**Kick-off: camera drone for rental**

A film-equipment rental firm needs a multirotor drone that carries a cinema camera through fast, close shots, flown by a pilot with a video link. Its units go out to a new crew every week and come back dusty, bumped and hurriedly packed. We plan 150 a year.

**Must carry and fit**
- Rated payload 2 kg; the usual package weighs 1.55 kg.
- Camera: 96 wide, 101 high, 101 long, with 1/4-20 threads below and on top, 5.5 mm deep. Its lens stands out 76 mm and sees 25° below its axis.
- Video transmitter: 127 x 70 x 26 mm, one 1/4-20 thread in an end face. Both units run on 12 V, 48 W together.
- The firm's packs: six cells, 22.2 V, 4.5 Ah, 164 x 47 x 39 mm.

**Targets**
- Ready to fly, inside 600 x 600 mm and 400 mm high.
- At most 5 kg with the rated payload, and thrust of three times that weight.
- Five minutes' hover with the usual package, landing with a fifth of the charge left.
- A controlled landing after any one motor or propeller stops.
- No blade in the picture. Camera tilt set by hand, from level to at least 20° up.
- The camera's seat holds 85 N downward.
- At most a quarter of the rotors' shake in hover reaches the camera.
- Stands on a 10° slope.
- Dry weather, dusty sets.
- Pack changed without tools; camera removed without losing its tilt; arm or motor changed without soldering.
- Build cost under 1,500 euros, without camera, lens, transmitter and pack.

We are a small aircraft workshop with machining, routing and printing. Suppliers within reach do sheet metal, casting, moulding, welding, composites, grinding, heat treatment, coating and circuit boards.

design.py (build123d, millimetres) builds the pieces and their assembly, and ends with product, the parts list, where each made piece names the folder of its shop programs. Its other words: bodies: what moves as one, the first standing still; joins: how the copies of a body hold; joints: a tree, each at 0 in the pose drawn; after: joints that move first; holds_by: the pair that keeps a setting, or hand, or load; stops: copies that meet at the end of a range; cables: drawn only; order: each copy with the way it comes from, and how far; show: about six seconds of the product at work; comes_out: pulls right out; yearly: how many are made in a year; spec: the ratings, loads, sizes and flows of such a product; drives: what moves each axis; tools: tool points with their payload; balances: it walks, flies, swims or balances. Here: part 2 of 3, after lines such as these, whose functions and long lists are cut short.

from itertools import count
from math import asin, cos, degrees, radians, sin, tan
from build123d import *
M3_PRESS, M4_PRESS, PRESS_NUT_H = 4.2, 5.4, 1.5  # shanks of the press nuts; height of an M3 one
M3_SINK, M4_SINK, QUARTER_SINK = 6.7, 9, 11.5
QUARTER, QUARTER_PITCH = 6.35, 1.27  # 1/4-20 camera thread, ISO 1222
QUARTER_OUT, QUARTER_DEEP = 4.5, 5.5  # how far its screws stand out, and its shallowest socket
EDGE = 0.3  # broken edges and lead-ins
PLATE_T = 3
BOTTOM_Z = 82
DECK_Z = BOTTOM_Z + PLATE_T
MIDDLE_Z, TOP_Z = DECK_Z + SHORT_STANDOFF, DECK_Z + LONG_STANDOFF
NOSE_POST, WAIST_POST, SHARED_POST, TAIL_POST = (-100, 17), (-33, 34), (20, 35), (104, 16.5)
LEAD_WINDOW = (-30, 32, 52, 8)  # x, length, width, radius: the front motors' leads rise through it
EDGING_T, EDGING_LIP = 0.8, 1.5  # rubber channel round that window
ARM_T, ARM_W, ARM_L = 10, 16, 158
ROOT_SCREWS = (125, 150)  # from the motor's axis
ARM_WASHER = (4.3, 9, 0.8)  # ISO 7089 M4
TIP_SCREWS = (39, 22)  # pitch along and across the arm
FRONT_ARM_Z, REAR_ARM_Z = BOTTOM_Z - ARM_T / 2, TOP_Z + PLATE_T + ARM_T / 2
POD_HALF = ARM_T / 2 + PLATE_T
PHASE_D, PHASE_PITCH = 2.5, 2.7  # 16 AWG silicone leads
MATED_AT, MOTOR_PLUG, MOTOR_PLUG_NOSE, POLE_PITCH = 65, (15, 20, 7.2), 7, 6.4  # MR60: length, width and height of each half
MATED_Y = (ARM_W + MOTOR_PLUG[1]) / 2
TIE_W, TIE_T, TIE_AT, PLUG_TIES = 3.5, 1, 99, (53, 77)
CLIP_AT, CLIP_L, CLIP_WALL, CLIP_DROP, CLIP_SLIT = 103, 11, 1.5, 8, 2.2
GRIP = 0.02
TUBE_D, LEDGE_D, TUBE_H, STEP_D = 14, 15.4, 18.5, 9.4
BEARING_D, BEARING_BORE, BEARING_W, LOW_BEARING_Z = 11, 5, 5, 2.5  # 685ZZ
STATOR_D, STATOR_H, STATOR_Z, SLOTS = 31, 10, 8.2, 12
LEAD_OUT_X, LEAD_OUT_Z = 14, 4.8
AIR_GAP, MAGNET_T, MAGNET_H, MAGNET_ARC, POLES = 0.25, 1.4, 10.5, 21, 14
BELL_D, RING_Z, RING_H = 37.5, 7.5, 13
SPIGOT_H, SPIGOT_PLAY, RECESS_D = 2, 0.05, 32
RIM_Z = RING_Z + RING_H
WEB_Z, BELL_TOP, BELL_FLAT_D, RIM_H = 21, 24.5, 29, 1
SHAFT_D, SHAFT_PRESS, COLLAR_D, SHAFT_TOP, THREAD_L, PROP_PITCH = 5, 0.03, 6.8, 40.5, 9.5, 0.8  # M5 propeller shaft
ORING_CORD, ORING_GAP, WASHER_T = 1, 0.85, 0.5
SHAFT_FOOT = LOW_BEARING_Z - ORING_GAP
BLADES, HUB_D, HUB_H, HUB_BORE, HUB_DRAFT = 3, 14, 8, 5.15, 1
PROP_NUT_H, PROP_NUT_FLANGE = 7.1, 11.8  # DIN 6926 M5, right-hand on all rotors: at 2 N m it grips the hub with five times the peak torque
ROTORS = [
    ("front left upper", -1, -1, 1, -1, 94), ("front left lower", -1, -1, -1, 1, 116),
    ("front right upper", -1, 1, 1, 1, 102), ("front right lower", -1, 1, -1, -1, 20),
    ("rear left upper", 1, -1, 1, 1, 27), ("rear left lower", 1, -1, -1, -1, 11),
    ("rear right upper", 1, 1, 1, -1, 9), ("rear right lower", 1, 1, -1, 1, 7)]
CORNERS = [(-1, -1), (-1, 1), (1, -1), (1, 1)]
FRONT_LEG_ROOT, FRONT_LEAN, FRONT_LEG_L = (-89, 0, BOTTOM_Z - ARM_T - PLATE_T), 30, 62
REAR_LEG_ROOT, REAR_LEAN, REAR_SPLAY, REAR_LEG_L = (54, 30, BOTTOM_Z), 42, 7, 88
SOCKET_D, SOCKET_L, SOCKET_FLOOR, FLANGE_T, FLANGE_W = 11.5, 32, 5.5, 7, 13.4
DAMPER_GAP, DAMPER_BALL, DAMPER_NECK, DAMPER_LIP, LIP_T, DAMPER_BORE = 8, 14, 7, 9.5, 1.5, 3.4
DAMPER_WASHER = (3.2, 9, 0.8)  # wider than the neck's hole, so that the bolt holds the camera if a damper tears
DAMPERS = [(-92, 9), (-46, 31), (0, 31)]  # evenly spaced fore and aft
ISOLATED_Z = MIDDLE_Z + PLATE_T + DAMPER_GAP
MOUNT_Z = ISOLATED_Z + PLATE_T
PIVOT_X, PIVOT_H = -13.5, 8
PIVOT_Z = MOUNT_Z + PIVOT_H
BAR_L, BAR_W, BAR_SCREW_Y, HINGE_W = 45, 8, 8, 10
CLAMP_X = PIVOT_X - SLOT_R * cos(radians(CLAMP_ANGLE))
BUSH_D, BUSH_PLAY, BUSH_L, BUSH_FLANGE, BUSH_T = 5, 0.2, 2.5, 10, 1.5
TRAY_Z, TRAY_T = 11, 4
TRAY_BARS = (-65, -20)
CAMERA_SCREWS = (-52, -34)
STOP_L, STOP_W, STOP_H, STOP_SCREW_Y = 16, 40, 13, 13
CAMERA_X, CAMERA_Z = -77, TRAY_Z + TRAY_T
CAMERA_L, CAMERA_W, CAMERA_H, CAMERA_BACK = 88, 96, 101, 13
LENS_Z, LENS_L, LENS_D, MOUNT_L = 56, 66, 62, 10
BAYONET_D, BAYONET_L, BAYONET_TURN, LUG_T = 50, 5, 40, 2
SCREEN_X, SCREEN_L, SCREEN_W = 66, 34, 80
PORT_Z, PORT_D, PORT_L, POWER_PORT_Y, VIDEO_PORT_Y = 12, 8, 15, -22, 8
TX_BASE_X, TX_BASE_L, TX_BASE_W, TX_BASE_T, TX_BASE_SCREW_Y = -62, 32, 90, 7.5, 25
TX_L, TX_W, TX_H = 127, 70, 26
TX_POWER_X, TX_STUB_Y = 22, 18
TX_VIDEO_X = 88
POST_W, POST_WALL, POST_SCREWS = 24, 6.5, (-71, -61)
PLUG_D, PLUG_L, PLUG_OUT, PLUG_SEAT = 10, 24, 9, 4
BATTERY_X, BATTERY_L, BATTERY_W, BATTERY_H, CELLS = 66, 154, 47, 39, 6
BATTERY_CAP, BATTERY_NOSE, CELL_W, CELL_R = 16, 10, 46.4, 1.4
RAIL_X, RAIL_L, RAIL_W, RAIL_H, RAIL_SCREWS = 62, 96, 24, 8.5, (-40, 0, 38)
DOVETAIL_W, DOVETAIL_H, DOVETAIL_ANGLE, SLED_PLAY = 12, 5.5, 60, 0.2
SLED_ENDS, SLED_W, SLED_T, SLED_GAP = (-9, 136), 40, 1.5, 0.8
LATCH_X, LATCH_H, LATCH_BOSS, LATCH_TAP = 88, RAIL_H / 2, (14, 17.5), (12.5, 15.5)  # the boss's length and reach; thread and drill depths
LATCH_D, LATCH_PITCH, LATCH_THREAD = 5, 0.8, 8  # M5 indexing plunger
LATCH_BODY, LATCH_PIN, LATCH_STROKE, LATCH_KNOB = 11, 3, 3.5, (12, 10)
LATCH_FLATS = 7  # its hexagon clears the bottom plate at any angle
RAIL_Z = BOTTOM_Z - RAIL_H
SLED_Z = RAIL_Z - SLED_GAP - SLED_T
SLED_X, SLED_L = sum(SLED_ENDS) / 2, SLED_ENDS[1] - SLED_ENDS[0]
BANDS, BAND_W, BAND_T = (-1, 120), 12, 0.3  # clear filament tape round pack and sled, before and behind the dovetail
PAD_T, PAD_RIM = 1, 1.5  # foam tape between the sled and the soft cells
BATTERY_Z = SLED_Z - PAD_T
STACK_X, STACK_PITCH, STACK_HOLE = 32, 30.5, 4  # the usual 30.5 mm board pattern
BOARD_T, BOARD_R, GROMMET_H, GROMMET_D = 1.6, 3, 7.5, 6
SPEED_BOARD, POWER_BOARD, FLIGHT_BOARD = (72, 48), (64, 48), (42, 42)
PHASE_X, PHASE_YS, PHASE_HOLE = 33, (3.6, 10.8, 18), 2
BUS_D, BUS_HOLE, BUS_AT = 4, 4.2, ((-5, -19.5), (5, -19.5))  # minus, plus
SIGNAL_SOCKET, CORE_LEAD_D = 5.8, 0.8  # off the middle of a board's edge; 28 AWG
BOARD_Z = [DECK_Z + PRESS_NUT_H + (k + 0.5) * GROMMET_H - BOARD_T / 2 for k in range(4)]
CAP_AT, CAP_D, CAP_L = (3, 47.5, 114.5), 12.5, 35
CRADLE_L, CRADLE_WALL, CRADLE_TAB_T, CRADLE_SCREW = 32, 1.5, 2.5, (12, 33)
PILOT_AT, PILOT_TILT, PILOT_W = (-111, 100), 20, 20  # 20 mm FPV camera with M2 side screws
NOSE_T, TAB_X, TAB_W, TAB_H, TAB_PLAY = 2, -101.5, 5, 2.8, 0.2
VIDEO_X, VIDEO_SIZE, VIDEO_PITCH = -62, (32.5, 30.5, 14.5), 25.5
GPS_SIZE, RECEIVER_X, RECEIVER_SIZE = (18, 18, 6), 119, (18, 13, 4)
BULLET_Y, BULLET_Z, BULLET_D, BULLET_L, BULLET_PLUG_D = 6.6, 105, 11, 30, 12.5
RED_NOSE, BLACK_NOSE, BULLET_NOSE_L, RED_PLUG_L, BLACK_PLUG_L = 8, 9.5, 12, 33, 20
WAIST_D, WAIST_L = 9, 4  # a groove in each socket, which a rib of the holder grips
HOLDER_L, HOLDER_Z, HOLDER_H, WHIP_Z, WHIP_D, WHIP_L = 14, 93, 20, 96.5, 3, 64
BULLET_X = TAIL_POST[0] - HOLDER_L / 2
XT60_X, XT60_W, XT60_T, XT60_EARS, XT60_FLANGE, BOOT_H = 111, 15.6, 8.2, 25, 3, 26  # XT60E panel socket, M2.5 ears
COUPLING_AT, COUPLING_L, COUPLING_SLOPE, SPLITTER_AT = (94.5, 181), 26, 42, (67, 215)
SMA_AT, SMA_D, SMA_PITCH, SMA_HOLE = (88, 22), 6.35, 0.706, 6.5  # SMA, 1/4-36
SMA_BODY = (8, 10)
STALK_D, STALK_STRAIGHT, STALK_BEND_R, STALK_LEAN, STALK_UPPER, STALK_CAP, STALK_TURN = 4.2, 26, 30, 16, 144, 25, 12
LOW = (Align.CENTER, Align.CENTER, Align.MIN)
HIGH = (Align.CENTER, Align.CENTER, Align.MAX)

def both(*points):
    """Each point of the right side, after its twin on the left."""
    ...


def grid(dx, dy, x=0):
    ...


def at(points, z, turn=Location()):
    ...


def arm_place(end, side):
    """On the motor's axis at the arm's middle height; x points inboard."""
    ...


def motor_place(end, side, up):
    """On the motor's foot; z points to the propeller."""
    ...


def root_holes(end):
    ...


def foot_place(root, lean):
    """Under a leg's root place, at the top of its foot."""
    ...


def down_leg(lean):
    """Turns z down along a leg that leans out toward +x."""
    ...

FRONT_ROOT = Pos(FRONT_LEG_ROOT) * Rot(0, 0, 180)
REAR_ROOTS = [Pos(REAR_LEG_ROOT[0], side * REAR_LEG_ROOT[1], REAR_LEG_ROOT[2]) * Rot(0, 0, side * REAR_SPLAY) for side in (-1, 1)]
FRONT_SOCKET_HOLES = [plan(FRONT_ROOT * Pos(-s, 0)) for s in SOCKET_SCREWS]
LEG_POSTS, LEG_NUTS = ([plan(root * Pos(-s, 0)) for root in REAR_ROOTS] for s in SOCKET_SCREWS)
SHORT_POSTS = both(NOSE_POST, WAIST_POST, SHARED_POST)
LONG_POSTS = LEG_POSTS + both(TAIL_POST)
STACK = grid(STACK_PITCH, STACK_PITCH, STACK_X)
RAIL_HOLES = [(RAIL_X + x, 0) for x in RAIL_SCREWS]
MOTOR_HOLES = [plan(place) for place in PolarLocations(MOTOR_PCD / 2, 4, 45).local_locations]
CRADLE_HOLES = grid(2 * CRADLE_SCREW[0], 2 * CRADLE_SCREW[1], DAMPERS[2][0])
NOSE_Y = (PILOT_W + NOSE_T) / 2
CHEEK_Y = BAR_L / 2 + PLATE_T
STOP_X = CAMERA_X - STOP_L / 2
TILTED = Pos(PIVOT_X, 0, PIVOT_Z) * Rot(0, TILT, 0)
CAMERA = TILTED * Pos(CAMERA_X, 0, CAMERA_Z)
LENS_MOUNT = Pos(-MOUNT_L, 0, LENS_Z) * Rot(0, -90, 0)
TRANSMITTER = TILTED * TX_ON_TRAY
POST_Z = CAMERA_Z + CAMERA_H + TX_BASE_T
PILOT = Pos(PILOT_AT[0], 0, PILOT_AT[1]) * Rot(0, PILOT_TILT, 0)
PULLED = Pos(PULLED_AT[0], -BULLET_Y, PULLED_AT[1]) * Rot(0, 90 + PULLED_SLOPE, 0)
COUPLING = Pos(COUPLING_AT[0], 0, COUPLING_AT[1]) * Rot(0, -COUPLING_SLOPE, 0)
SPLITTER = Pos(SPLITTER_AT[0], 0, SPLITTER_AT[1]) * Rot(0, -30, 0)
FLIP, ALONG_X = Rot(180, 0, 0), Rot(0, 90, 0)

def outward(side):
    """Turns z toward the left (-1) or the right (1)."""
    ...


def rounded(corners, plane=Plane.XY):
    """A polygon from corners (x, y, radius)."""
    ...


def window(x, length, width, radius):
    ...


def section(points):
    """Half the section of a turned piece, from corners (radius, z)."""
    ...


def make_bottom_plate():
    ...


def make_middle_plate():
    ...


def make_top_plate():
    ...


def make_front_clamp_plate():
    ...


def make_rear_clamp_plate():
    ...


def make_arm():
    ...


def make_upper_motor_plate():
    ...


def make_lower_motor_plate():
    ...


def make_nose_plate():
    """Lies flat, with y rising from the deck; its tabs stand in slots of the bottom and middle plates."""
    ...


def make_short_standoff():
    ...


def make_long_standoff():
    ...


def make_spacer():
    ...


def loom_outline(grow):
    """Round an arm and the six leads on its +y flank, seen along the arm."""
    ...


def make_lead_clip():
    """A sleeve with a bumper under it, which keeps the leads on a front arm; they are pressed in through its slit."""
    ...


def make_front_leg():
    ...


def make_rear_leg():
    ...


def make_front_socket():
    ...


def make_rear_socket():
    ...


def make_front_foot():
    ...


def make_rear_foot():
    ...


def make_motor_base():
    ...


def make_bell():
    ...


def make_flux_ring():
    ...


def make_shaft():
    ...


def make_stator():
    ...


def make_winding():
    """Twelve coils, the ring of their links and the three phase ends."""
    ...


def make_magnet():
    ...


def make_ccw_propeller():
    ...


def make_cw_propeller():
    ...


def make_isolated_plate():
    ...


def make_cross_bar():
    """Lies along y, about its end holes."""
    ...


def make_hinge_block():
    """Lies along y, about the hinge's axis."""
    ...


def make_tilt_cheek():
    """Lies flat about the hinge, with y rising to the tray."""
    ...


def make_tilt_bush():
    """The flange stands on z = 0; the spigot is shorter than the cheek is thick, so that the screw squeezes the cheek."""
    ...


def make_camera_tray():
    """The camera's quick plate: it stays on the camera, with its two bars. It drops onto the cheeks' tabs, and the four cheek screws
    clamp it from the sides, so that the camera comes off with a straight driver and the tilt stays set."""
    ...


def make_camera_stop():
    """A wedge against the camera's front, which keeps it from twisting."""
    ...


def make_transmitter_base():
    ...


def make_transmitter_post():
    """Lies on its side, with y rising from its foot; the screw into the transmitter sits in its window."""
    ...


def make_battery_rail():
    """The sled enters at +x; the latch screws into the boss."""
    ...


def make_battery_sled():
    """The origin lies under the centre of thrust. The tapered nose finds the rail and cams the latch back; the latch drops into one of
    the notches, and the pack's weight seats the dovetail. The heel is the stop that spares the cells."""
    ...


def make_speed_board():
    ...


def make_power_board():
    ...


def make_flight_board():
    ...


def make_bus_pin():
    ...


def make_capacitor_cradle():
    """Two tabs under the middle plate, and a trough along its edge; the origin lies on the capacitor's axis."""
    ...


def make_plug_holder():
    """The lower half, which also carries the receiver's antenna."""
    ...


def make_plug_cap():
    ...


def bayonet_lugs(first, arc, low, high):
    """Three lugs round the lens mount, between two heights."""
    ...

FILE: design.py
def make_cinema_camera():
    """The origin lies under the middle of its front face."""
    with BuildPart() as camera:
        Box(CAMERA_L, CAMERA_W, CAMERA_H, align=(Align.MIN, Align.CENTER, Align.MIN))
        chamfer(camera.edges().filter_by(Axis.X), 4)
        chamfer(camera.faces().sort_by(Axis.X)[-1].edges(), 2.5)
        with BuildSketch(Plane.YZ.offset(CAMERA_L)):  # battery plate
            with Locations((0, 58)):
                RectangleRounded(74, 74, 5)
        extrude(amount=CAMERA_BACK)
        chamfer(camera.faces().sort_by(Axis.X)[-1].edges(), 2)
        with Locations(*[(CAMERA_L + CAMERA_BACK, y, 60) for y in (-17.5, 17.5)]):  # its two bays, with their contacts
            Box(7, 30, 60, mode=Mode.SUBTRACT)
        with Locations(*[(CAMERA_L + CAMERA_BACK - 3, y + dy, 44) for y in (-17.5, 17.5) for dy in (-8, 8)]):
            Box(3, 3, 8)
        with Locations(LENS_MOUNT):  # RF bayonet: the lugs go in at the gaps and turn behind the rim
            Cylinder(LENS_D / 2 - 2, MOUNT_L, align=HIGH)
            Cylinder(BAYONET_D / 2, MOUNT_L, align=HIGH, mode=Mode.SUBTRACT)
            add(bayonet_lugs(0, 2 * BAYONET_TURN + 2, -BAYONET_L, LUG_T - BAYONET_L), mode=Mode.SUBTRACT)
            add(bayonet_lugs(BAYONET_TURN, BAYONET_TURN + 2, -BAYONET_L, 0), mode=Mode.SUBTRACT)
        with Locations(*[Pos(CAMERA_L, y, PORT_Z) * ALONG_X for y in (POWER_PORT_Y, VIDEO_PORT_Y)]):
            Cylinder(PORT_D / 2, PORT_L, align=LOW)
        for side in (-1, 1):
            flank = side * CAMERA_W / 2
            with Locations((14, flank, CAMERA_H / 2)):  # seam of the front casting
                Box(1.5, 2, CAMERA_H, mode=Mode.SUBTRACT)
            with Locations((42, flank, 56)):  # air grille
                Box(28, 2, 54, mode=Mode.SUBTRACT)
            with Locations(*[(42, flank, z) for z in range(33, 80, 5)]):
                Box(24, 6, 2.4, mode=Mode.SUBTRACT)
            with Locations((72, flank, 56)):  # card door
                Box(20, 1.4, 62, mode=Mode.SUBTRACT)
            with Locations(*[Pos(x, flank, 19) * outward(side) for x in (31, 44.5)]):  # accessory bushes
                Cylinder(3.6, 2)
                Cylinder(2, 8, mode=Mode.SUBTRACT)
            with Locations((CAMERA_L + 6, side * 37, 53)):  # battery catch between its grips
                Box(8, 5, 20)
            with Locations(*[Pos(CAMERA_L + 6, side * 37, z) * Rot(0, -40, 0) for z in (28, 33, 38, 68, 73, 78)]):
                Box(9, 2, 1.8)
        with Locations((SCREEN_X, 0, CAMERA_H)):
            Box(SCREEN_L, SCREEN_W, 1, align=HIGH, mode=Mode.SUBTRACT)
        with Locations(*[(x - CAMERA_X, 0, 0) for x in CAMERA_SCREWS]):
            Cylinder(QUARTER / 2, QUARTER_DEEP, align=LOW, mode=Mode.SUBTRACT)
        with Locations(*[(TX_BASE_X - CAMERA_X, side * TX_BASE_SCREW_Y, CAMERA_H) for side in (-1, 1)]):
            Cylinder(QUARTER / 2, QUARTER_DEEP, align=HIGH, mode=Mode.SUBTRACT)
    return camera.part


def make_camera_screen():
    with BuildPart() as screen:
        Box(SCREEN_L, SCREEN_W, 1, align=HIGH)
    return screen.part


def make_lens():
    """From the mount's face along +z, with its iris and focus rings and its filter rim."""
    rim = LENS_D / 2
    with BuildPart() as lens:
        revolve(section([(0, -BAYONET_L), (BAYONET_D / 2, -BAYONET_L), (BAYONET_D / 2, 0), (rim - 4, 0), (rim - 4, 14), (rim - 3, 15), (rim - 3, 25),
                         (rim - 4, 25), (rim - 4, 28), (rim - 2, 29), (rim - 2, 44),
                         (rim - 3, 44), (rim - 3, 46), (rim, 49), (rim, 52), (rim - 0.6, 52), (rim - 0.6, 54), (rim, 54), (rim, LENS_L - 1), (rim - 1, LENS_L),
                         (rim - 3, LENS_L), (rim - 3, LENS_L - 4), (rim - 9, LENS_L - 8), (rim - 7, LENS_L - 8), (rim - 7, LENS_L - 10), (0, LENS_L - 10)]), Axis.Z)
        add(bayonet_lugs(0, BAYONET_TURN, -BAYONET_L, LUG_T - BAYONET_L))
        with Locations((0, 0, 36.5)):
            with PolarLocations(rim - 2, 36):
                Box(1.2, 1.6, 12, mode=Mode.SUBTRACT)
    return lens.part


def make_lens_glass():
    with BuildPart() as glass:
        with BuildSketch(Plane.XZ):
            with BuildLine():
                Polyline((0, 6), (0, -2), (LENS_D / 2 - 7, -2), (LENS_D / 2 - 7, 0), (LENS_D / 2 - 9, 0))
                RadiusArc((0, 6), (LENS_D / 2 - 9, 0), 44)
            make_face()
        revolve(axis=Axis.Z)
    return glass.part


def make_transmitter():
    """The origin lies in the middle of the end that is screwed to the post."""
    top = TX_H / 2
    with BuildPart() as case:
        Box(TX_L, TX_W, TX_H, align=(Align.MIN, Align.CENTER, Align.CENTER))
        chamfer(case.edges().filter_by(Axis.Z), 7)
        chamfer(case.edges().filter_by(Plane.XY), 2)
        with Locations(*[(94, y, top) for y in range(-26, 27, 4)]):  # cooling ribs, which run out at the rear
            Box(68, 1.8, 4.8, mode=Mode.SUBTRACT)
        with Locations((101, -8, top)):  # land for the type plate
            Box(26, 24, 3, align=HIGH)
        with Locations((58, 0, top)):  # seam
            Box(1.5, TX_W, 2, mode=Mode.SUBTRACT)
        with Locations((30, 6, top)):  # display
            Box(24, 32, 1.6, mode=Mode.SUBTRACT)
        with Locations((30, -20, top)):  # menu key
            Box(10, 6, 2)
        with Locations((44, -TX_W / 2, 0), (56, TX_W / 2, 0)):  # HDMI and USB sockets
            Box(14, 8, 6, mode=Mode.SUBTRACT)
        with Locations(Pos(60, -TX_W / 2, 0) * outward(-1)):  # spare SDI socket
            Cylinder(5, 4, align=LOW)
            Cylinder(3, 4, align=LOW, mode=Mode.SUBTRACT)
        with Locations(*[Pos(x, -TX_W / 2, 0) * outward(-1) for x in (TX_POWER_X, TX_VIDEO_X)]):
            Cylinder(PORT_D / 2, PLUG_SEAT, align=LOW)
        with Locations(Pos(TX_L - 7, TX_W / 2 - 7, 7) * ALONG_X):  # dial
            Cylinder(5.5, 19, align=LOW)
        with Locations(*[Pos(TX_L, side * TX_STUB_Y) * ALONG_X for side in (-1, 1)]):
            Cylinder(SMA_D / 2, 5, align=LOW)
        with Locations(ALONG_X):
            Cylinder(QUARTER / 2, QUARTER_DEEP, align=LOW, mode=Mode.SUBTRACT)
    return case.part


def make_stub_antenna():
    with BuildPart() as stub:
        Cylinder(6, 46, align=LOW)
        fillet(stub.edges().sort_by(Axis.Z)[-1], 3.5)
        chamfer(stub.edges().sort_by(Axis.Z)[0], 1.5)
        Cylinder(SMA_BODY[0] / 2, SMA_BODY[1], align=LOW, mode=Mode.SUBTRACT)
    return stub.part


def make_stub_plug():
    """The brass SMA plug inside a stub antenna's sleeve."""
    with BuildPart() as plug:
        Cylinder(SMA_BODY[0] / 2, SMA_BODY[1], align=LOW)
        Cylinder(SMA_D / 2, 5, align=LOW, mode=Mode.SUBTRACT)
    return plug.part


def make_angle_plug():
    """Stands on its socket at z = 0; the lead leaves along +x."""
    with BuildPart() as plug:
        Cylinder(PLUG_D / 2 + 0.8, PLUG_OUT + PLUG_D / 2 + 0.5, align=LOW)
        chamfer(plug.edges().sort_by(Axis.Z)[-1], 1.5)
        with Locations(Pos(0, 0, PLUG_OUT) * ALONG_X):
            Cylinder(PLUG_D / 2 - 0.5, PLUG_L - 9, align=LOW)
            Cone(PLUG_D / 2 - 1, 3, PLUG_L, align=LOW)
        Cylinder(PORT_D / 2 - GRIP, PLUG_SEAT, align=LOW, mode=Mode.SUBTRACT)
    return plug.part


def make_pilot_camera():
    """About its side screws; it looks toward -x."""
    with BuildPart() as camera:
        with Locations((1, 0)):
            Box(12, PILOT_W, 19)
        chamfer(camera.edges().filter_by(Axis.X), 2)
        with Locations(Pos(-5, 0) * ALONG_X):
            Cylinder(6, 6, align=HIGH)
        with Locations(Pos(-11, 0) * ALONG_X):
            Cylinder(7.5, 5, align=HIGH)
        with Locations(Pos(-16, 0) * ALONG_X):
            Cone(6, 4, 1.2, align=LOW, mode=Mode.SUBTRACT)
        with Locations(*[Pos(0, side * PILOT_W / 2) * outward(side) for side in (-1, 1)]):
            Cylinder(1, 4, align=HIGH, mode=Mode.SUBTRACT)
    return camera.part


def make_video_unit():
    """Hangs under z = 0."""
    with BuildPart() as unit:
        extrude(window(0, *VIDEO_SIZE[:2], 2), -VIDEO_SIZE[2])
        with Locations(*[(0, y, -VIDEO_SIZE[2]) for y in range(-9, 10, 3)]):
            Box(24, 1.4, 2, mode=Mode.SUBTRACT)
        with Locations(*grid(VIDEO_PITCH, VIDEO_PITCH)):
            Cylinder(1, 4.5, align=HIGH, mode=Mode.SUBTRACT)
    return unit.part


def module(size):
    with BuildPart() as unit:
        extrude(window(0, *size[:2], 1.5), size[2])
        chamfer(unit.edges().group_by(Axis.Z)[-1], 0.8)
    return unit.part


def make_satellite_receiver():
    return module(GPS_SIZE)


def make_control_receiver():
    return module(RECEIVER_SIZE)


def make_whip_antenna():
    with BuildPart() as whip:
        revolve(section([(0, 0), (WHIP_D / 2, 0), (WHIP_D / 2, WHIP_L - 21), (2.6, WHIP_L - 20), (2.6, WHIP_L), (0, WHIP_L)]), Axis.Z)
    return whip.part


def make_sma_jack():
    """A bulkhead jack: its hexagon lies under z = 0."""
    with BuildPart() as jack:
        with BuildSketch():
            RegularPolygon(4, 6, major_radius=False)
        extrude(amount=-2)
        Cylinder(SMA_D / 2, 10, align=LOW)
        Cylinder(1.6, 6, align=HIGH)
    return jack.part


def make_sma_nut():
    with BuildPart() as nut:
        with BuildSketch():
            RegularPolygon(4, 6, major_radius=False)
        extrude(amount=1.8)
        Hole(SMA_D / 2)
    return nut.part


def make_stalk_antenna():
    """Rises from its SMA nut at z = 0 and leans toward +y."""
    with BuildPart() as antenna:
        with BuildLine(Plane.YZ) as path:
            stem = Line((0, 8), (0, STALK_STRAIGHT))
            bend = JernArc(stem @ 1, stem % 1, STALK_BEND_R, -STALK_LEAN)
            PolarLine(bend @ 1, STALK_UPPER, direction=bend % 1)
        with BuildSketch(Plane.XY.offset(8)):
            Circle(STALK_D / 2)
        sweep(path=path.line)
        with Locations(Plane(path.wire() @ 1, z_dir=path.wire() % 1)):
            add(stalk_cap())
        with BuildSketch():
            RegularPolygon(4, 6, major_radius=False)
        extrude(amount=8)
        Cone(3.4, 2.6, 24, align=LOW)
        Cylinder(SMA_D / 2, 5.5, align=LOW, mode=Mode.SUBTRACT)
    return antenna.part


def stalk_cap():
    with BuildPart() as cap:
        revolve(rounded([(0, -1, 0), (2.8, -1, 0), (5.2, 8, 6), (6.2, STALK_CAP, 2.5), (0, STALK_CAP, 0)], Plane.XZ), Axis.Z)
    return cap.part


def make_battery():
    """Six pouch cells in clear shrink wrap, with a cap over the tabs; its top lies at z = 0."""
    cell, stack = BATTERY_H / CELLS, BATTERY_L - BATTERY_CAP
    with BuildPart() as pack:
        with BuildSketch(Plane.YZ.offset(-BATTERY_L / 2)):
            with Locations(*[(0, -(k + 0.5) * cell) for k in range(CELLS)]):
                RectangleRounded(CELL_W, cell, CELL_R)
        extrude(amount=stack)
        for x, width, height, top, radius in ((stack, BATTERY_W, BATTERY_H, 0, 3), (BATTERY_L, BATTERY_W, BATTERY_H, 0, 10),
                                              (BATTERY_L + 5, 36, 29, 0.5, 6), (BATTERY_L + BATTERY_NOSE, 26, 19, 3, 6)):
            with BuildSketch(Plane.YZ.offset(x - BATTERY_L / 2)):
                with Locations((0, -top - height / 2)):
                    RectangleRounded(width, height, radius)
        loft(ruled=True)
    return pack.part


def make_battery_pad():
    with BuildPart() as pad:
        Box(SLED_L + 2 * PAD_RIM, SLED_W + 2 * PAD_RIM, PAD_T, align=LOW)
    return pad.part


def make_battery_band():
    """Three turns of tape round the cells, the pad and the sled's flange; the pack's top lies at z = 0."""
    top, shoulder = PAD_T + SLED_T, (CELL_W - SLED_W) / 2

    def outline(grow):
        half = [(CELL_W / 2 + grow, -BATTERY_H - grow, CELL_R + grow), (CELL_W / 2 + grow, top - shoulder + 0.4 * grow, 0), (SLED_W / 2 + 0.4 * grow, top + grow, 0)]
        return rounded(half + [(-y, z, r) for y, z, r in half[::-1]], Plane.YZ)

    with BuildPart() as band:
        extrude(outline(BAND_T), BAND_W / 2, both=True)
        extrude(outline(0), BAND_W, both=True, mode=Mode.SUBTRACT)
    return band.part


def make_latch_body():
    """An indexing plunger, whose hexagon seats on z = 0; the spring inside it is not drawn."""
    with BuildPart() as body:
        with BuildSketch():
            RegularPolygon(LATCH_FLATS / 2, 6, major_radius=False)
        extrude(amount=3)
        Cylinder(LATCH_FLATS / 2 - EDGE, LATCH_BODY, align=LOW)
        Cylinder(LATCH_D / 2, LATCH_THREAD, align=HIGH)
        Hole(LATCH_PIN / 2 + 0.02)
        Cylinder(2.3, LATCH_STROKE + 1, align=LOW, mode=Mode.SUBTRACT)
    return body.part


def make_latch_pin():
    """The plunger's hardened pin, with its collar and its knob."""
    r, tip, knob, top = LATCH_PIN / 2, -LATCH_THREAD - LATCH_STROKE, LATCH_KNOB[0] / 2, LATCH_BODY + LATCH_KNOB[1]
    with BuildPart() as pin:
        revolve(section([(0, tip), (r - EDGE, tip), (r, tip + EDGE), (r, 0), (2.2, 0), (2.2, 1), (r, 1), (r, LATCH_BODY), (3.5, LATCH_BODY), (3.5, top - 6),
                         (knob, top - 3.5), (knob, top - 1), (knob - 1, top), (0, top)]), Axis.Z)
    return pin.part


def make_balance_plug():
    with BuildPart() as plug:
        Box(6, 18, 4.5)
        with Locations(*[(0, y, 2.25) for y in (-6, 6)]):
            Box(5, 1, 1.4)
    return plug.part


def bullet_nose(d, z):
    """Half the section of a male end that stands on z."""
    return [(d / 2, z), (d / 2, z + BULLET_NOSE_L - 0.8), (d / 2 - 0.8, z + BULLET_NOSE_L), (0, z + BULLET_NOSE_L)]


def bullet_mouth(d, z):
    """Half the section of a female end that opens at z."""
    r, floor = d / 2 - GRIP, z - BULLET_NOSE_L - 0.5
    return [(BULLET_PLUG_D / 2, z - 0.8), (BULLET_PLUG_D / 2 - 0.6, z), (r + EDGE, z), (r, z - EDGE), (r, floor), (0, floor)]


def bullet_socket(end):
    """The aircraft's half; its lead enters at z = 0."""
    r, waist, low, high = BULLET_D / 2, WAIST_D / 2, (HOLDER_L - WAIST_L) / 2, (HOLDER_L + WAIST_L) / 2
    with BuildPart() as socket:
        revolve(section([(0, 0), (r, 0), (r, low), (waist, low), (waist, high), (r, high), *end]), Axis.Z)
    return socket.part


def bullet_plug(length, end):
    """The pack's half; it meets the socket's face at z = 0, and its lead leaves toward -z."""
    r = BULLET_PLUG_D / 2
    with BuildPart() as plug:
        revolve(section([(0, -length), (3.4, -length), (r - 1, 7 - length), (r, 13 - length), *end]), Axis.Z)
    return plug.part


def make_red_socket():
    return bullet_socket([(BULLET_D / 2, BULLET_L), *bullet_nose(RED_NOSE, BULLET_L)])


def make_black_socket():
    return bullet_socket([(BULLET_D / 2, HOLDER_L + 0.5), (BULLET_PLUG_D / 2, HOLDER_L + 1.5), *bullet_mouth(BLACK_NOSE, BULLET_L)])


def make_red_plug():
    return bullet_plug(RED_PLUG_L, bullet_mouth(RED_NOSE, 0))


def make_black_plug():
    return bullet_plug(BLACK_PLUG_L, [(BULLET_PLUG_D / 2, 0), *bullet_nose(BLACK_NOSE, 0)])


def motor_plug_outline(less=0):
    """Seen along x; the two cut corners of one long side key the plug."""
    y, z = MOTOR_PLUG[1] / 2 - less, MOTOR_PLUG[2] / 2 - less
    return rounded([(-y, -z, 0.5), (y, -z, 0.5), (y, z - 1.5, 0), (y - 1.5, z, 0), (1.5 - y, z, 0), (-y, z - 1.5, 0)], Plane.YZ)


def make_motor_plug():
    """On the motor's three leads; it meets its socket at x = 0."""
    with BuildPart() as plug:
        extrude(motor_plug_outline(), MOTOR_PLUG[0], dir=(-1, 0, 0))
        extrude(motor_plug_outline(0.8 - GRIP), MOTOR_PLUG_NOSE, dir=(1, 0, 0))
    return plug.part


def make_motor_socket():
    """On three short leads from a speed board."""
    with BuildPart() as socket:
        extrude(motor_plug_outline(), MOTOR_PLUG[0], dir=(1, 0, 0))
        extrude(motor_plug_outline(0.8), MOTOR_PLUG_NOSE + 0.5, dir=(1, 0, 0), mode=Mode.SUBTRACT)
    return socket.part


def xt60_outline(less=0):
    x, y = XT60_T / 2 - less, XT60_W / 2 - less
    return rounded([(-x, -y, 1.4), (x, -y, 1.4), (x, y - 2.5, 1), (x - 2.5, y, 1), (2.5 - x, y, 1), (-x, y - 2.5, 1)])


def make_payload_socket():
    """Its flange lies on z = 0."""
    with BuildPart() as socket:
        extrude(xt60_outline(), -13)
        extrude(window(0, XT60_T + 2, XT60_EARS + 6, 4), XT60_FLANGE)
        extrude(Pos(0, 0, XT60_FLANGE) * xt60_outline(0.9), -8, mode=Mode.SUBTRACT)
        with Locations(*both((0, XT60_EARS / 2))):
            Hole(2.5 / 2)
    return socket.part


def make_payload_plug():
    with BuildPart() as plug:
        extrude(xt60_outline(0.9 - GRIP), -7.5)
        extrude(xt60_outline(), 7)
        extrude(window(0, XT60_T, XT60_W - 3, 4), BOOT_H)
    return plug.part


def make_payload_coupling():
    """A mated pair of XT60 plugs in the payload lead."""
    with BuildPart() as coupling:
        extrude(xt60_outline(), COUPLING_L / 2, both=True)
        with Locations(*[(way * XT60_T / 2, 0, z) for way in (-1, 1) for z in (-10, -8, 8, 10)]):
            Box(1, 9, 1, mode=Mode.SUBTRACT)
    return coupling.part


def make_lead_splitter():
    with BuildPart() as splitter:
        Box(13, 14, 20)
        fillet(splitter.edges(), 4)
    return splitter.part


def make_capacitor():
    with BuildPart() as can:
        Cylinder(CAP_D / 2, CAP_L)
        fillet(can.edges().filter_by(GeomType.CIRCLE), 0.8)
    return can.part


def make_damper():
    """A solid silicone ball with a neck and a lip for each plate; z = 0 is its middle."""
    bore, neck, lip, seat = DAMPER_BORE / 2, DAMPER_NECK / 2, DAMPER_LIP / 2, DAMPER_GAP / 2
    end = seat + PLATE_T
    with BuildPart() as damper:
        with BuildSketch(Plane.XZ):
            with BuildLine():
                upper = [(bore, end + LIP_T), (lip - 0.6, end + LIP_T), (lip, end + 0.5), (lip, end), (neck, end), (neck, seat), (lip + 0.3, seat)]
                lower = [(r, -z) for r, z in upper]
                Polyline(*upper)
                Polyline(*lower)
                Line(upper[0], lower[0])
                ThreePointArc(upper[-1], (DAMPER_BALL / 2, 0), lower[-1])
            make_face()
        revolve(axis=Axis.Z)
    return damper.part

def make_grommet():
    bore, waist, outer, groove = 1.5, STACK_HOLE / 2, GROMMET_D / 2, BOARD_T / 2
    upper = [(waist, groove), (outer, groove), (outer, GROMMET_H / 2 - 0.8), (outer - 0.6, GROMMET_H / 2), (bore, GROMMET_H / 2)]
    with BuildPart() as grommet:
        revolve(section(upper + [(r, -z) for r, z in upper[::-1]]), Axis.Z)
    return grommet.part


def make_window_edging():
    """A rubber channel that keeps the leads off the plate's cut edge."""
    x, length, width, radius = LEAD_WINDOW
    outer, groove, inner = (window(x, length + 2 * grow, width + 2 * grow, radius + grow) for grow in (EDGING_LIP, 0, -EDGING_T))
    with BuildPart() as edging:
        extrude(groove, PLATE_T)
        for z in (-EDGING_T, PLATE_T):
            extrude(Pos(0, 0, z) * outer, EDGING_T)
        extrude(inner, 2 * PLATE_T, both=True, mode=Mode.SUBTRACT)
    return edging.part


def cable_tie(outline):
    """Drawn tight round an outline, with its head on the +y side."""
    with BuildPart() as tie:
        extrude(outline(TIE_T), TIE_W / 2, both=True)
        with Locations((0, outline(0).bounding_box().max.Y + 2.6)):
            Box(TIE_W + 2, 4, 5)
        extrude(outline(0), TIE_W, both=True, mode=Mode.SUBTRACT)
    return tie.part


def plugs_outline(grow):
    """Round an arm and the two motor plugs on its +y flank, seen along the arm."""
    flank, reach, high = ARM_W / 2, ARM_W / 2 + MOTOR_PLUG[1] + grow, MOTOR_PLUG[2] + grow
    half = [(reach, high - 1.5 - 0.6 * grow, 0), (reach - 1.5 - 0.6 * grow, high, 0), (flank + 1.5, high, 0), (-flank - grow, ARM_T / 2 + 0.9 * grow, grow)]
    return rounded(half + [(y, -z, r) for y, z, r in half[::-1]], Plane.YZ)


def make_cable_tie():
    return cable_tie(loom_outline)


def make_plug_tie():
    return cable_tie(plugs_outline)


# ================================================================ Standard parts
HEADS = {  # form and thread: head diameter, head height, key
    ("cap", 2): (3.8, 2, 1.5), ("cap", 2.5): (4.5, 2.5, 2), ("cap", 3): (5.5, 3, 2.5), ("cap", QUARTER): (9.5, 6.35, 4.76),
    ("button", 3): (5.7, 1.65, 2), ("button", 4): (7.6, 2.2, 2.5),
    ("sunk", 3): (M3_SINK, 1.85, 2), ("sunk", 4): (M4_SINK, 2.5, 2.5), ("sunk", QUARTER): (QUARTER_SINK, 2.575, 4)}


def screw(form, d, length):
    across, high, key = HEADS[form, d]
    r, rim, tip = d / 2, across / 2, 0.12 * d
    head = {"cap": [(r, 0), (rim, 0), (rim, 0.9 * high), (rim - 0.1 * high, high), (0, high)],
            "button": [(r, 0), (rim, 0), (rim, 0.15 * high), (0.85 * rim, 0.5 * high), (0.65 * rim, 0.8 * high), (0.44 * rim, high), (0, high)],
            "sunk": [(r, -high), (rim, 0), (0, 0)]}[form]
    with BuildPart() as body:
        revolve(section([(0, -length), (r - tip, -length), (r, tip - length), *head]), Axis.Z)
        with BuildSketch(Plane.XY.offset(head[-1][1])):
            RegularPolygon(key / 2, 6, major_radius=False)
        extrude(amount=-0.55 * high, mode=Mode.SUBTRACT)
    return body.part


def lock_nut(d, flats, high, collar):
    with BuildPart() as body:
        with BuildSketch():
            RegularPolygon(flats / 2, 6, major_radius=False)
        extrude(amount=high)
        revolve(section([(0, high), (0.47 * flats, high), (0.47 * flats, high + 0.5 * collar), (0.4 * flats, high + collar), (0, high + collar)]), Axis.Z)
        Hole(d / 2)
    return body.part


def make_propeller_nut():
    rim = PROP_NUT_FLANGE / 2
    with BuildPart() as nut:
        add(lock_nut(SHAFT_D, 8, PROP_NUT_H - 2, 2))
        revolve(section([(SHAFT_D / 2, 0), (rim, 0), (rim, 1), (SHAFT_D / 2, 2.2)]), Axis.Z)
    return nut.part


def press_nut(d, shank, across, high):
    with BuildPart() as body:
        Cylinder(across / 2, high, align=LOW)
        Cylinder(shank / 2, 0.9, align=HIGH)
        Hole(d / 2)
    return body.part


def ring(bore, across, high):
    with BuildPart() as body:
        Cylinder(across / 2, high, align=LOW)
        Hole(bore / 2)
    return body.part


def make_insert():
    with BuildPart() as body:
        Cylinder(2, 4, align=HIGH)
        Hole(1.5)
    return body.part


def make_o_ring():
    with BuildPart() as body:
        Torus((SHAFT_D + ORING_CORD) / 2, ORING_CORD / 2)
    return body.part


# ================================================================ Assembly
ARMS = [arm_place(*corner) for corner in CORNERS]
MOTORS = [motor_place(*rotor[1:4]) for rotor in ROTORS]
LOOM_SIDES = [side for _, side in CORNERS]  # the leads lie on each arm's rear flank
DAMPER_Z = ISOLATED_Z - DAMPER_GAP / 2
DAMPER_END = DAMPER_GAP / 2 + PLATE_T + LIP_T
DAMPER_GRIP = DAMPER_END + DAMPER_WASHER[2]
ARM_SEATS = at(root_holes(-1), FRONT_ARM_Z - POD_HALF, FLIP) + at(root_holes(1), REAR_ARM_Z + POD_HALF)
TILT_SCREWS = [Pos(x, side * CHEEK_Y, z) * outward(side) for x, z in ((PIVOT_X, PIVOT_Z), (CLAMP_X, MOUNT_Z + BAR_W / 2)) for side in (-1, 1)]
PLUGS = [CAMERA * Pos(CAMERA_L + PORT_L - PLUG_SEAT, y, PORT_Z) * ALONG_X * Rot(0, 0, 180) for y in (POWER_PORT_Y, VIDEO_PORT_Y)]
PLUGS += [TRANSMITTER * Pos(x, -TX_W / 2, 0) * outward(-1) * Rot(0, 0, 200) for x in (TX_POWER_X, TX_VIDEO_X)]
STUBS = [TRANSMITTER * Pos(TX_L, side * TX_STUB_Y) * ALONG_X for side in (-1, 1)]
LOOMS = [place * Rot(90 - 90 * side, 0, 0) for place, side in zip(ARMS, LOOM_SIDES)]  # y points to that flank
MOTOR_PLUGS = [ARMS[k // 2] * Pos(MATED_AT, LOOM_SIDES[k // 2] * MATED_Y, rotor[3] * MOTOR_PLUG[2] / 2) * Rot(90 - 90 * rotor[3], 0, 0) for k, rotor in enumerate(ROTORS)]
# The satellite receiver lies far out on the left rear arm, where no tilt of the payload roofs it over
GPS = ARMS[2] * Pos(MATED_AT, -LOOM_SIDES[2] * (GPS_SIZE[1] + 1 - ARM_W) / 2, ARM_T / 2)
LATCH = Pos(LATCH_X, LATCH_BOSS[1], RAIL_Z + LATCH_H) * outward(1)
BALANCE = Pos(BATTERY_X + BATTERY_L / 2 + BATTERY_NOSE + 9, -8, BATTERY_Z - 16)


def propeller_place(rotor):
    """Every propeller stands the right way up, on the upright and on the hanging motors."""
    _, end, side, up, _, angle = rotor
    hub = (motor_place(end, side, up) * Pos(0, 0, BELL_TOP + (HUB_H if up < 0 else 0))).position
    return Pos(hub) * Rot(0, 0, angle)


if __name__ == "__main__":
    arm, upper_plate, lower_plate = make_arm(), make_upper_motor_plate(), make_lower_motor_plate()
    base, stator, winding, bell, flux_ring = make_motor_base(), make_stator(), make_winding(), make_bell(), make_flux_ring()
    shaft, magnet, o_ring, ccw, cw = make_shaft(), make_magnet(), make_o_ring(), make_ccw_propeller(), make_cw_propeller()
    short_standoff, long_standoff, spacer, nose_plate = make_short_standoff(), make_long_standoff(), make_spacer(), make_nose_plate()
    rear_socket, rear_leg, rear_foot, clip, tie = make_rear_socket(), make_rear_leg(), make_rear_foot(), make_lead_clip(), make_cable_tie()
    damper, bar, cheek, bush, insert = make_damper(), make_cross_bar(), make_tilt_cheek(), make_tilt_bush(), make_insert()
    speed_board, grommet, bus_pin, cradle, capacitor = make_speed_board(), make_grommet(), make_bus_pin(), make_capacitor_cradle(), make_capacitor()
    jack, jack_nut, stalk, stub, angle_plug = make_sma_jack(), make_sma_nut(), make_stalk_antenna(), make_stub_antenna(), make_angle_plug()
    motor_plug, motor_socket, plug_tie, band, stub_plug = make_motor_plug(), make_motor_socket(), make_plug_tie(), make_battery_band(), make_stub_plug()
    inner_ring, outer_ring, washer = ring(BEARING_BORE, 6.9, BEARING_W), ring(7.3, BEARING_D, BEARING_W), ring(3.2, 7, WASHER_T)
    m3_press, m4_press = press_nut(3, M3_PRESS, 6.3, PRESS_NUT_H), press_nut(4, M4_PRESS, 7.9, 2)
    m3_lock, propeller_nut = lock_nut(3, 5.5, 2.4, 1.6), make_propeller_nut()
    arm_washer, damper_washer = ring(*ARM_WASHER), ring(*DAMPER_WASHER)
    cap = {size: screw("cap", *size) for size in ((2, 5), (2, 6), (2.5, 6), (3, 8), (3, 18), (QUARTER, POST_WALL + QUARTER_OUT))}
    button = {size: screw("button", *size) for size in ((3, 6), (3, 8), (3, 10), (3, 12), (3, 16), (3, 20), (3, 25), (3, 40), (4, 20))}
    sunk = {size: screw("sunk", *size) for size in ((3, 8), (3, 10), (4, 16), (QUARTER, TRAY_T + QUARTER_OUT), (QUARTER, TX_BASE_T + QUARTER_OUT))}
    bearing_heights = (LOW_BEARING_Z, TUBE_H - BEARING_W)

    assembly = Compound(children=[
        Pos(0, 0, BOTTOM_Z) * make_bottom_plate(),  # Bottom plate-1
        Pos(0, 0, BOTTOM_Z) * make_window_edging(),  # Window edging-1
        Pos(0, 0, MIDDLE_Z) * make_middle_plate(),  # Middle plate-1
        Pos(0, 0, TOP_Z) * make_top_plate(),  # Top plate-1
        *[place * short_standoff for place in at(SHORT_POSTS, DECK_Z)],  # Short standoff
        *[place * long_standoff for place in at(LONG_POSTS, DECK_Z)],  # Long standoff
        *[place * spacer for place in at(both(SHARED_POST), MIDDLE_Z + PLATE_T)],  # Spacer
        *[place * button[3, 8] for place in at(SHORT_POSTS + both(TAIL_POST), BOTTOM_Z, FLIP)],  # Bottom screw
        *[place * button[3, 8] for place in at(both(NOSE_POST, WAIST_POST), MIDDLE_Z + PLATE_T)],  # Middle screw
        *[place * button[3, 8] for place in at(LONG_POSTS, TOP_Z + PLATE_T)],  # Top screw
        *[place * button[3, 20] for place in at(both(SHARED_POST), TOP_Z + PLATE_T)],  # Spacer screw

        *[place * Pos(0, 0, -ARM_T / 2) * arm for place in ARMS],  # Arm
        Pos(0, 0, FRONT_ARM_Z - POD_HALF) * make_front_clamp_plate(),  # Front clamp plate-1
        Pos(0, 0, REAR_ARM_Z + ARM_T / 2) * make_rear_clamp_plate(),  # Rear clamp plate-1
        *[place * arm_washer for place in ARM_SEATS],  # Arm washer
        *[place * Pos(0, 0, ARM_WASHER[2]) * button[4, 20] for place in ARM_SEATS],  # Arm screw
        *[place * m4_press for place in at(root_holes(-1), DECK_Z) + at(root_holes(1), TOP_Z, FLIP)],  # Arm nut
        *[place * Pos(0, 0, -PLATE_T) * upper_plate for place in MOTORS[0::2]],  # Upper motor plate
        *[place * Pos(0, 0, -PLATE_T) * lower_plate for place in MOTORS[1::2]],  # Lower motor plate
        *[place * Pos(x, y) * cap[3, 18] for place in MOTORS[0::2] for x, y in grid(*TIP_SCREWS)],  # Tip screw
        *[place * Pos(x, y) * m3_press for place in MOTORS[1::2] for x, y in grid(*TIP_SCREWS)],  # Tip nut
        *[ARMS[k] * Pos(CLIP_AT, 0) * Rot(0, 0, 90 - 90 * LOOM_SIDES[k]) * clip for k in (0, 1)],  # Lead clip
        *[place * Pos(TIE_AT, 0) * tie for place in LOOMS[2:]],  # Cable tie
        *[place * motor_plug for place in MOTOR_PLUGS],  # Motor plug
        *[place * motor_socket for place in MOTOR_PLUGS],  # Motor socket
        *[place * Pos(s, 0) * plug_tie for s in PLUG_TIES for place in LOOMS],  # Plug tie

        *[place * base for place in MOTORS],  # Motor base
        *[place * Pos(x, y, -PLATE_T) * FLIP * cap[3, 8] for place in MOTORS for x, y in MOTOR_HOLES],  # Motor screw
        *[place * Pos(0, 0, STATOR_Z) * stator for place in MOTORS],  # Stator
        *[place * Pos(0, 0, STATOR_Z) * winding for place in MOTORS],  # Winding
        *[place * Pos(0, 0, z) * outer_ring for place in MOTORS for z in bearing_heights],  # Bearing outer ring
        *[place * Pos(0, 0, z) * inner_ring for place in MOTORS for z in bearing_heights],  # Bearing inner ring
        *[place * shaft for place in MOTORS],  # Shaft
        *[place * bell for place in MOTORS],  # Bell
        *[place * Pos(0, 0, RING_Z) * flux_ring for place in MOTORS],  # Flux ring
        *[place * Rot(0, 0, k * 360 / POLES) * Pos(0, 0, RIM_Z - SPIGOT_H - MAGNET_H) * magnet for place in MOTORS for k in range(POLES)],  # Magnet
        *[place * Pos(0, 0, SHAFT_FOOT + ORING_GAP / 2) * o_ring for place in MOTORS],  # Shaft O-ring
        *[place * Pos(0, 0, SHAFT_FOOT - WASHER_T) * washer for place in MOTORS],  # Shaft washer
        *[place * Pos(0, 0, SHAFT_FOOT - WASHER_T) * FLIP * button[3, 6] for place in MOTORS],  # Shaft screw
        *[propeller_place(rotor) * ccw for rotor in ROTORS if rotor[4] > 0],  # CCW propeller
        *[propeller_place(rotor) * cw for rotor in ROTORS if rotor[4] < 0],  # CW propeller
        *[place * Pos(0, 0, BELL_TOP + HUB_H) * propeller_nut for place in MOTORS],  # Propeller nut

        FRONT_ROOT * make_front_socket(),  # Front socket-1
        FRONT_ROOT * down_leg(FRONT_LEAN) * Pos(0, 0, SOCKET_FLOOR) * make_front_leg(),  # Front leg-1
        foot_place(FRONT_ROOT, FRONT_LEAN) * make_front_foot(),  # Front foot-1
        *[root * rear_socket for root in REAR_ROOTS],  # Rear socket
        *[root * down_leg(REAR_LEAN) * Pos(0, 0, SOCKET_FLOOR) * rear_leg for root in REAR_ROOTS],  # Rear leg
        *[foot_place(root, REAR_LEAN) * rear_foot for root in REAR_ROOTS],  # Rear foot
        *[place * button[3, 12] for place in at(FRONT_SOCKET_HOLES, FRONT_LEG_ROOT[2] - FLANGE_T, FLIP) + at(LEG_NUTS, BOTTOM_Z - FLANGE_T, FLIP)],  # Socket screw
        *[place * m3_press for place in at(FRONT_SOCKET_HOLES, FRONT_LEG_ROOT[2] + PLATE_T) + at(LEG_NUTS, DECK_Z)],  # Socket nut
        *[place * button[3, 16] for place in at(LEG_POSTS, BOTTOM_Z - FLANGE_T, FLIP)],  # Socket post screw

        Pos(0, 0, ISOLATED_Z) * make_isolated_plate(),  # Isolated plate-1
        *[place * damper for place in at(both(*DAMPERS), DAMPER_Z)],  # Damper
        *[place * damper_washer for z in (DAMPER_END, -DAMPER_GRIP) for place in at(both(*DAMPERS), DAMPER_Z + z)],  # Damper washer
        *[place * button[3, 25] for place in at(both(*DAMPERS), DAMPER_Z + DAMPER_GRIP)],  # Damper screw
        *[place * m3_lock for place in at(both(*DAMPERS), DAMPER_Z - DAMPER_GRIP, FLIP)],  # Damper nut
        Pos(PIVOT_X, 0, PIVOT_Z) * make_hinge_block(),  # Hinge block-1
        Pos(CLAMP_X, 0, MOUNT_Z + BAR_W / 2) * bar,  # Cross bar-1
        *[place * button[3, 10] for place in at(both((PIVOT_X, BAR_SCREW_Y), (CLAMP_X, BAR_SCREW_Y)), ISOLATED_Z, FLIP)],  # Block screw
        *[place * bush for place in TILT_SCREWS],  # Tilt bush
        *[place * Pos(0, 0, BUSH_T) * button[3, 10] for place in TILT_SCREWS],  # Tilt screw
        *[TILTED * Pos(0, y) * outward(-1) * cheek for y in (PLATE_T - CHEEK_Y, CHEEK_Y)],  # Tilt cheek
        *[TILTED * Pos(x, 0, TRAY_Z - BAR_W / 2) * bar for x in TRAY_BARS],  # Cross bar
        *[TILTED * Pos(x, side * CHEEK_Y, TRAY_Z - BAR_W / 2) * outward(side) * button[3, 8] for x in TRAY_BARS for side in (-1, 1)],  # Cheek screw
        TILTED * Pos(0, 0, TRAY_Z) * make_camera_tray(),  # Camera tray-1
        *[TILTED * place * sunk[3, 10] for place in at(both(*[(x, BAR_SCREW_Y) for x in TRAY_BARS]), CAMERA_Z)],  # Tray screw
        TILTED * Pos(STOP_X, 0, CAMERA_Z) * make_camera_stop(),  # Camera stop-1
        *[TILTED * place * insert for place in at(both((STOP_X, STOP_SCREW_Y)), CAMERA_Z, FLIP)],  # Stop insert
        *[TILTED * place * button[3, 8] for place in at(both((STOP_X, STOP_SCREW_Y)), TRAY_Z, FLIP)],  # Stop screw

        CAMERA * make_cinema_camera(),  # Cinema camera-1
        CAMERA * Pos(SCREEN_X, 0, CAMERA_H) * make_camera_screen(),  # Camera screen-1
        CAMERA * LENS_MOUNT * make_lens(),  # Lens-1
        CAMERA * LENS_MOUNT * Pos(0, 0, LENS_L - 8) * make_lens_glass(),  # Lens glass-1
        *[TILTED * Pos(x, 0, TRAY_Z) * FLIP * sunk[QUARTER, TRAY_T + QUARTER_OUT] for x in CAMERA_SCREWS],  # Camera screw
        TILTED * Pos(TX_BASE_X, 0, POST_Z - TX_BASE_T) * make_transmitter_base(),  # Transmitter base-1
        *[TILTED * place * sunk[QUARTER, TX_BASE_T + QUARTER_OUT] for place in at(both((TX_BASE_X, TX_BASE_SCREW_Y)), POST_Z)],  # Base screw
        TILTED * Pos(0, 0, POST_Z) * outward(-1) * make_transmitter_post(),  # Transmitter post-1
        *[TILTED * Pos(x, 0, POST_Z - TX_BASE_T) * FLIP * sunk[4, 16] for x in POST_SCREWS],  # Post screw
        TRANSMITTER * make_transmitter(),  # Transmitter-1
        TRANSMITTER * Pos(-POST_WALL, 0) * Rot(0, -90, 0) * cap[QUARTER, POST_WALL + QUARTER_OUT],  # Transmitter screw-1
        *[place * stub for place in STUBS],  # Stub antenna
        *[place * stub_plug for place in STUBS],  # Stub plug
        *[place * angle_plug for place in PLUGS],  # Angle plug

        Pos(RAIL_X, 0, RAIL_Z) * make_battery_rail(),  # Battery rail-1
        *[place * sunk[3, 8] for place in at(RAIL_HOLES, RAIL_Z + DOVETAIL_H, FLIP)],  # Rail screw
        *[place * m3_press for place in at(RAIL_HOLES, DECK_Z)],  # Rail nut
        LATCH * make_latch_body(),  # Latch body-1
        LATCH * make_latch_pin(),  # Latch pin-1
        Pos(0, 0, SLED_Z) * make_battery_sled(),  # Battery sled-1
        Pos(SLED_X, 0, BATTERY_Z) * make_battery_pad(),  # Battery pad-1
        Pos(BATTERY_X, 0, BATTERY_Z) * make_battery(),  # Battery-1
        *[Pos(x, 0, BATTERY_Z) * band for x in BANDS],  # Battery band
        BALANCE * make_balance_plug(),  # Balance plug-1

        *[place * button[3, 40] for place in at(STACK, BOTTOM_Z, FLIP)],  # Stack screw
        *[place * m3_press for place in at(STACK, DECK_Z)],  # Stack nut
        *[place * grommet for z in BOARD_Z for place in at(STACK, z + BOARD_T / 2)],  # Grommet
        *[place * m3_lock for place in at(STACK, DECK_Z + PRESS_NUT_H + 4 * GROMMET_H)],  # Stack locknut
        *[Pos(STACK_X, 0, z) * speed_board for z in BOARD_Z[:2]],  # Speed board
        Pos(STACK_X, 0, BOARD_Z[2]) * make_power_board(),  # Power board-1
        Pos(STACK_X, 0, BOARD_Z[3]) * make_flight_board(),  # Flight board-1
        *[Pos(STACK_X + x, y, BOARD_Z[0] - 1) * bus_pin for x, y in BUS_AT],  # Bus pin
        *[Pos(DAMPERS[2][0], side * CAP_AT[1], CAP_AT[2]) * Rot(0, 0, 90 - 90 * side) * cradle for side in (-1, 1)],  # Capacitor cradle
        *[place * button[3, 10] for place in at(CRADLE_HOLES, MIDDLE_Z + PLATE_T)],  # Cradle screw
        *[place * m3_lock for place in at(CRADLE_HOLES, MIDDLE_Z - CRADLE_TAB_T, FLIP)],  # Cradle nut
        *[place * capacitor for place in at(both(CAP_AT[:2]), CAP_AT[2], ALONG_X)],  # Capacitor

        *[Pos(0, side * NOSE_Y + NOSE_T / 2, DECK_Z) * outward(-1) * nose_plate for side in (-1, 1)],  # Nose plate
        PILOT * make_pilot_camera(),  # Pilot camera-1
        *[PILOT * Pos(0, side * (PILOT_W / 2 + NOSE_T)) * outward(side) * cap[2, 5] for side in (-1, 1)],  # Pilot camera screw
        Pos(VIDEO_X, 0, MIDDLE_Z) * make_video_unit(),  # Video unit-1
        *[place * cap[2, 6] for place in at(grid(VIDEO_PITCH, VIDEO_PITCH, VIDEO_X), MIDDLE_Z + PLATE_T)],  # Video unit screw
        *[place * jack for place in at(both(SMA_AT), TOP_Z)],  # Antenna jack
        *[place * jack_nut for place in at(both(SMA_AT), TOP_Z + PLATE_T)],  # Jack nut
        *[Pos(SMA_AT[0], side * SMA_AT[1], TOP_Z + 5) * Rot(0, 0, 90 - side * (90 + STALK_TURN)) * stalk for side in (-1, 1)],  # Stalk antenna
        GPS * make_satellite_receiver(),  # Satellite receiver-1
        Pos(RECEIVER_X, 0, DECK_Z) * make_control_receiver(),  # Control receiver-1
        Pos(TAIL_POST[0], 0, BULLET_Z) * make_plug_holder(),  # Plug holder-1
        Pos(TAIL_POST[0], 0, BULLET_Z) * make_plug_cap(),  # Plug cap-1
        Pos(BULLET_X, 0, WHIP_Z) * ALONG_X * make_whip_antenna(),  # Whip antenna-1
        Pos(BULLET_X, -BULLET_Y, BULLET_Z) * ALONG_X * make_red_socket(),  # Red socket-1
        Pos(BULLET_X, BULLET_Y, BULLET_Z) * ALONG_X * make_black_socket(),  # Black socket-1
        PULLED * FLIP * make_red_plug(),  # Red plug-1
        Pos(BULLET_X + BULLET_L, BULLET_Y, BULLET_Z) * ALONG_X * FLIP * make_black_plug(),  # Black plug-1
        Pos(XT60_X, 0, TOP_Z + PLATE_T) * make_payload_socket(),  # Payload socket-1
        *[place * cap[2.5, 6] for place in at(both((XT60_X, XT60_EARS / 2)), TOP_Z, FLIP)],  # Payload socket screw
        Pos(XT60_X, 0, TOP_Z + PLATE_T + XT60_FLANGE) * make_payload_plug(),  # Payload plug-1
        COUPLING * Rot(0, 0, 90) * make_payload_coupling(),  # Payload coupling-1
        SPLITTER * make_lead_splitter(),  # Lead splitter-1
    ])


# ================================================================ Cables
def cable(d, finish, *way):
    """A lead along a line of corners, each rounded as widely as its neighbours allow; a corner is a point of the frame, or (body, point)."""
    bodies, points = zip(*[(p[0], Vector(p[1])) if isinstance(p, tuple) and isinstance(p[0], str) else ("frame", Vector(p)) for p in way])
    runs = [b - a for a, b in zip(points, points[1:])]
    room = [run.length / (1 if k in (0, len(runs) - 1) else 2) for k, run in enumerate(runs)]
    stations = [(bodies[0], points[0], runs[0])]
    for k in range(1, len(runs)):
        reach = min(room[k - 1], room[k], 8 + 3 * d * (d > PHASE_D))
        stations += [(bodies[k], points[k] + way * runs[j].normalized() * reach, runs[j]) for way, j in ((-1, k - 1), (1, k))]
    stations.append((bodies[-1], points[-1], runs[-1]))
    kept = [s for s, later in zip(stations, stations[1:]) if (later[1] - s[1]).length > 0.5] + stations[-1:]
    return {"d": d, "finish": finish, "through": [[body, [round(v, 2) for v in point], [round(v, 3) for v in run.normalized()]] for body, point, run in kept]}


def flat_lead(finishes, across, *way):
    """The cores of a signal lead side by side; across is the pitch of its sockets."""
    return [cable(CORE_LEAD_D, finish, *[Vector(corner) + Vector(across) * (k - (len(finishes) - 1) / 2) for corner in way]) for k, finish in enumerate(finishes)]


def on(place, x, y, z):
    return (place * Pos(x, y, z)).position


def carried(place, *points):
    return [("camera", on(place, *point)) for point in points]

def phase_leads(motor, k):
    """From the winding over the motor plate to its plug; and from the socket along the arm's flank to its pad on the speed board."""
    _, end, side, up, _, _ = ROTORS[motor]
    arm, flank = ARMS[motor // 2], LOOM_SIDES[motor // 2]
    start, pole, y = (flank * v for v in ((k - 1) * PHASE_PITCH, MATED_Y + (k - 1) * POLE_PITCH, ARM_W / 2 + 0.2 + (k + 0.5) * PHASE_PITCH))
    high, level, z = (up * v for v in (POD_HALF + LEAD_OUT_Z, MOTOR_PLUG[2] / 2, PHASE_PITCH / 2))
    first, last = MATED_AT - MOTOR_PLUG[0], MATED_AT + MOTOR_PLUG[0]
    pad = Vector(STACK_X + end * PHASE_X, side * PHASE_YS[k if end < 0 else 2 - k], BOARD_Z[up > 0] + BOARD_T + PHASE_D / 2)
    lead = [on(arm, LEAD_OUT_X, start, high), on(arm, 23, start, high), on(arm, 36, pole, up * 9), on(arm, 46, pole, level), on(arm, first, pole, level)]
    tail = [on(arm, last, pole, level), on(arm, last + 3, pole, level), on(arm, last + 14, y, z)]
    if end < 0:
        tail += [on(arm, ARM_L - 2, y, z), pad - Vector(15, 0, 0)]
    else:
        tail += [on(arm, TIE_AT + 6 + up * 0.7, y, z), on(arm, ROOT_SCREWS[0] + up * 0.7, y, z - 22), pad + Vector(8 + 2 * k, 0, 0)]
    return [cable(PHASE_D, "black rubber", *way) for way in (lead, [*tail, pad])]


RED, BLACK, GREY = "#d0182c rubber", "black rubber", "grey rubber"
PORT_CORES, THROTTLE_CORES, POWER_CORES = (RED, BLACK, GREY, GREY), (GREY, GREY, BLACK, GREY, GREY, GREY), (RED, RED, BLACK, BLACK, GREY, GREY)
LATCHING = 1.25  # pitch of the JST GH sockets of the two supply leads; the others are JST SH
SOCKET_Z = [z + BOARD_T + 1.5 for z in BOARD_Z]  # middle of the signal sockets on each board
POWER_TOP, PACK_END = BOARD_Z[2] + BOARD_T, BATTERY_X + BATTERY_L / 2 + BATTERY_NOSE
POWER_FRONT = STACK_X - POWER_BOARD[0] / 2
FLIGHT_EDGE, VIDEO_Z = FLIGHT_BOARD[0] / 2, MIDDLE_Z - VIDEO_SIZE[2] / 2
VIDEO_REAR, RECEIVER_FRONT = VIDEO_X + VIDEO_SIZE[0] / 2, RECEIVER_X - RECEIVER_SIZE[0] / 2
PLUG_TAILS = [("camera", on(place, PLUG_L, 0, PLUG_OUT)) for place in PLUGS]
PORT_X = CAMERA_L + PORT_L + PLUG_OUT - PLUG_SEAT
TX_FLANK = -TX_W / 2 - PLUG_OUT
CAP_END, CAP_LEAD_Z = CAP_AT[0] + CAP_L / 2, POWER_TOP + 1.2
CAP_DROP = [(CAP_END, CAP_AT[2]), (CAP_END + 4, CAP_AT[2]), (CAP_END + 4, CAP_LEAD_Z)]  # the capacitors' leads pass under the way to the USB socket
CAP_LANES = (-8.2, 5.8)  # and before and behind the throttle leads
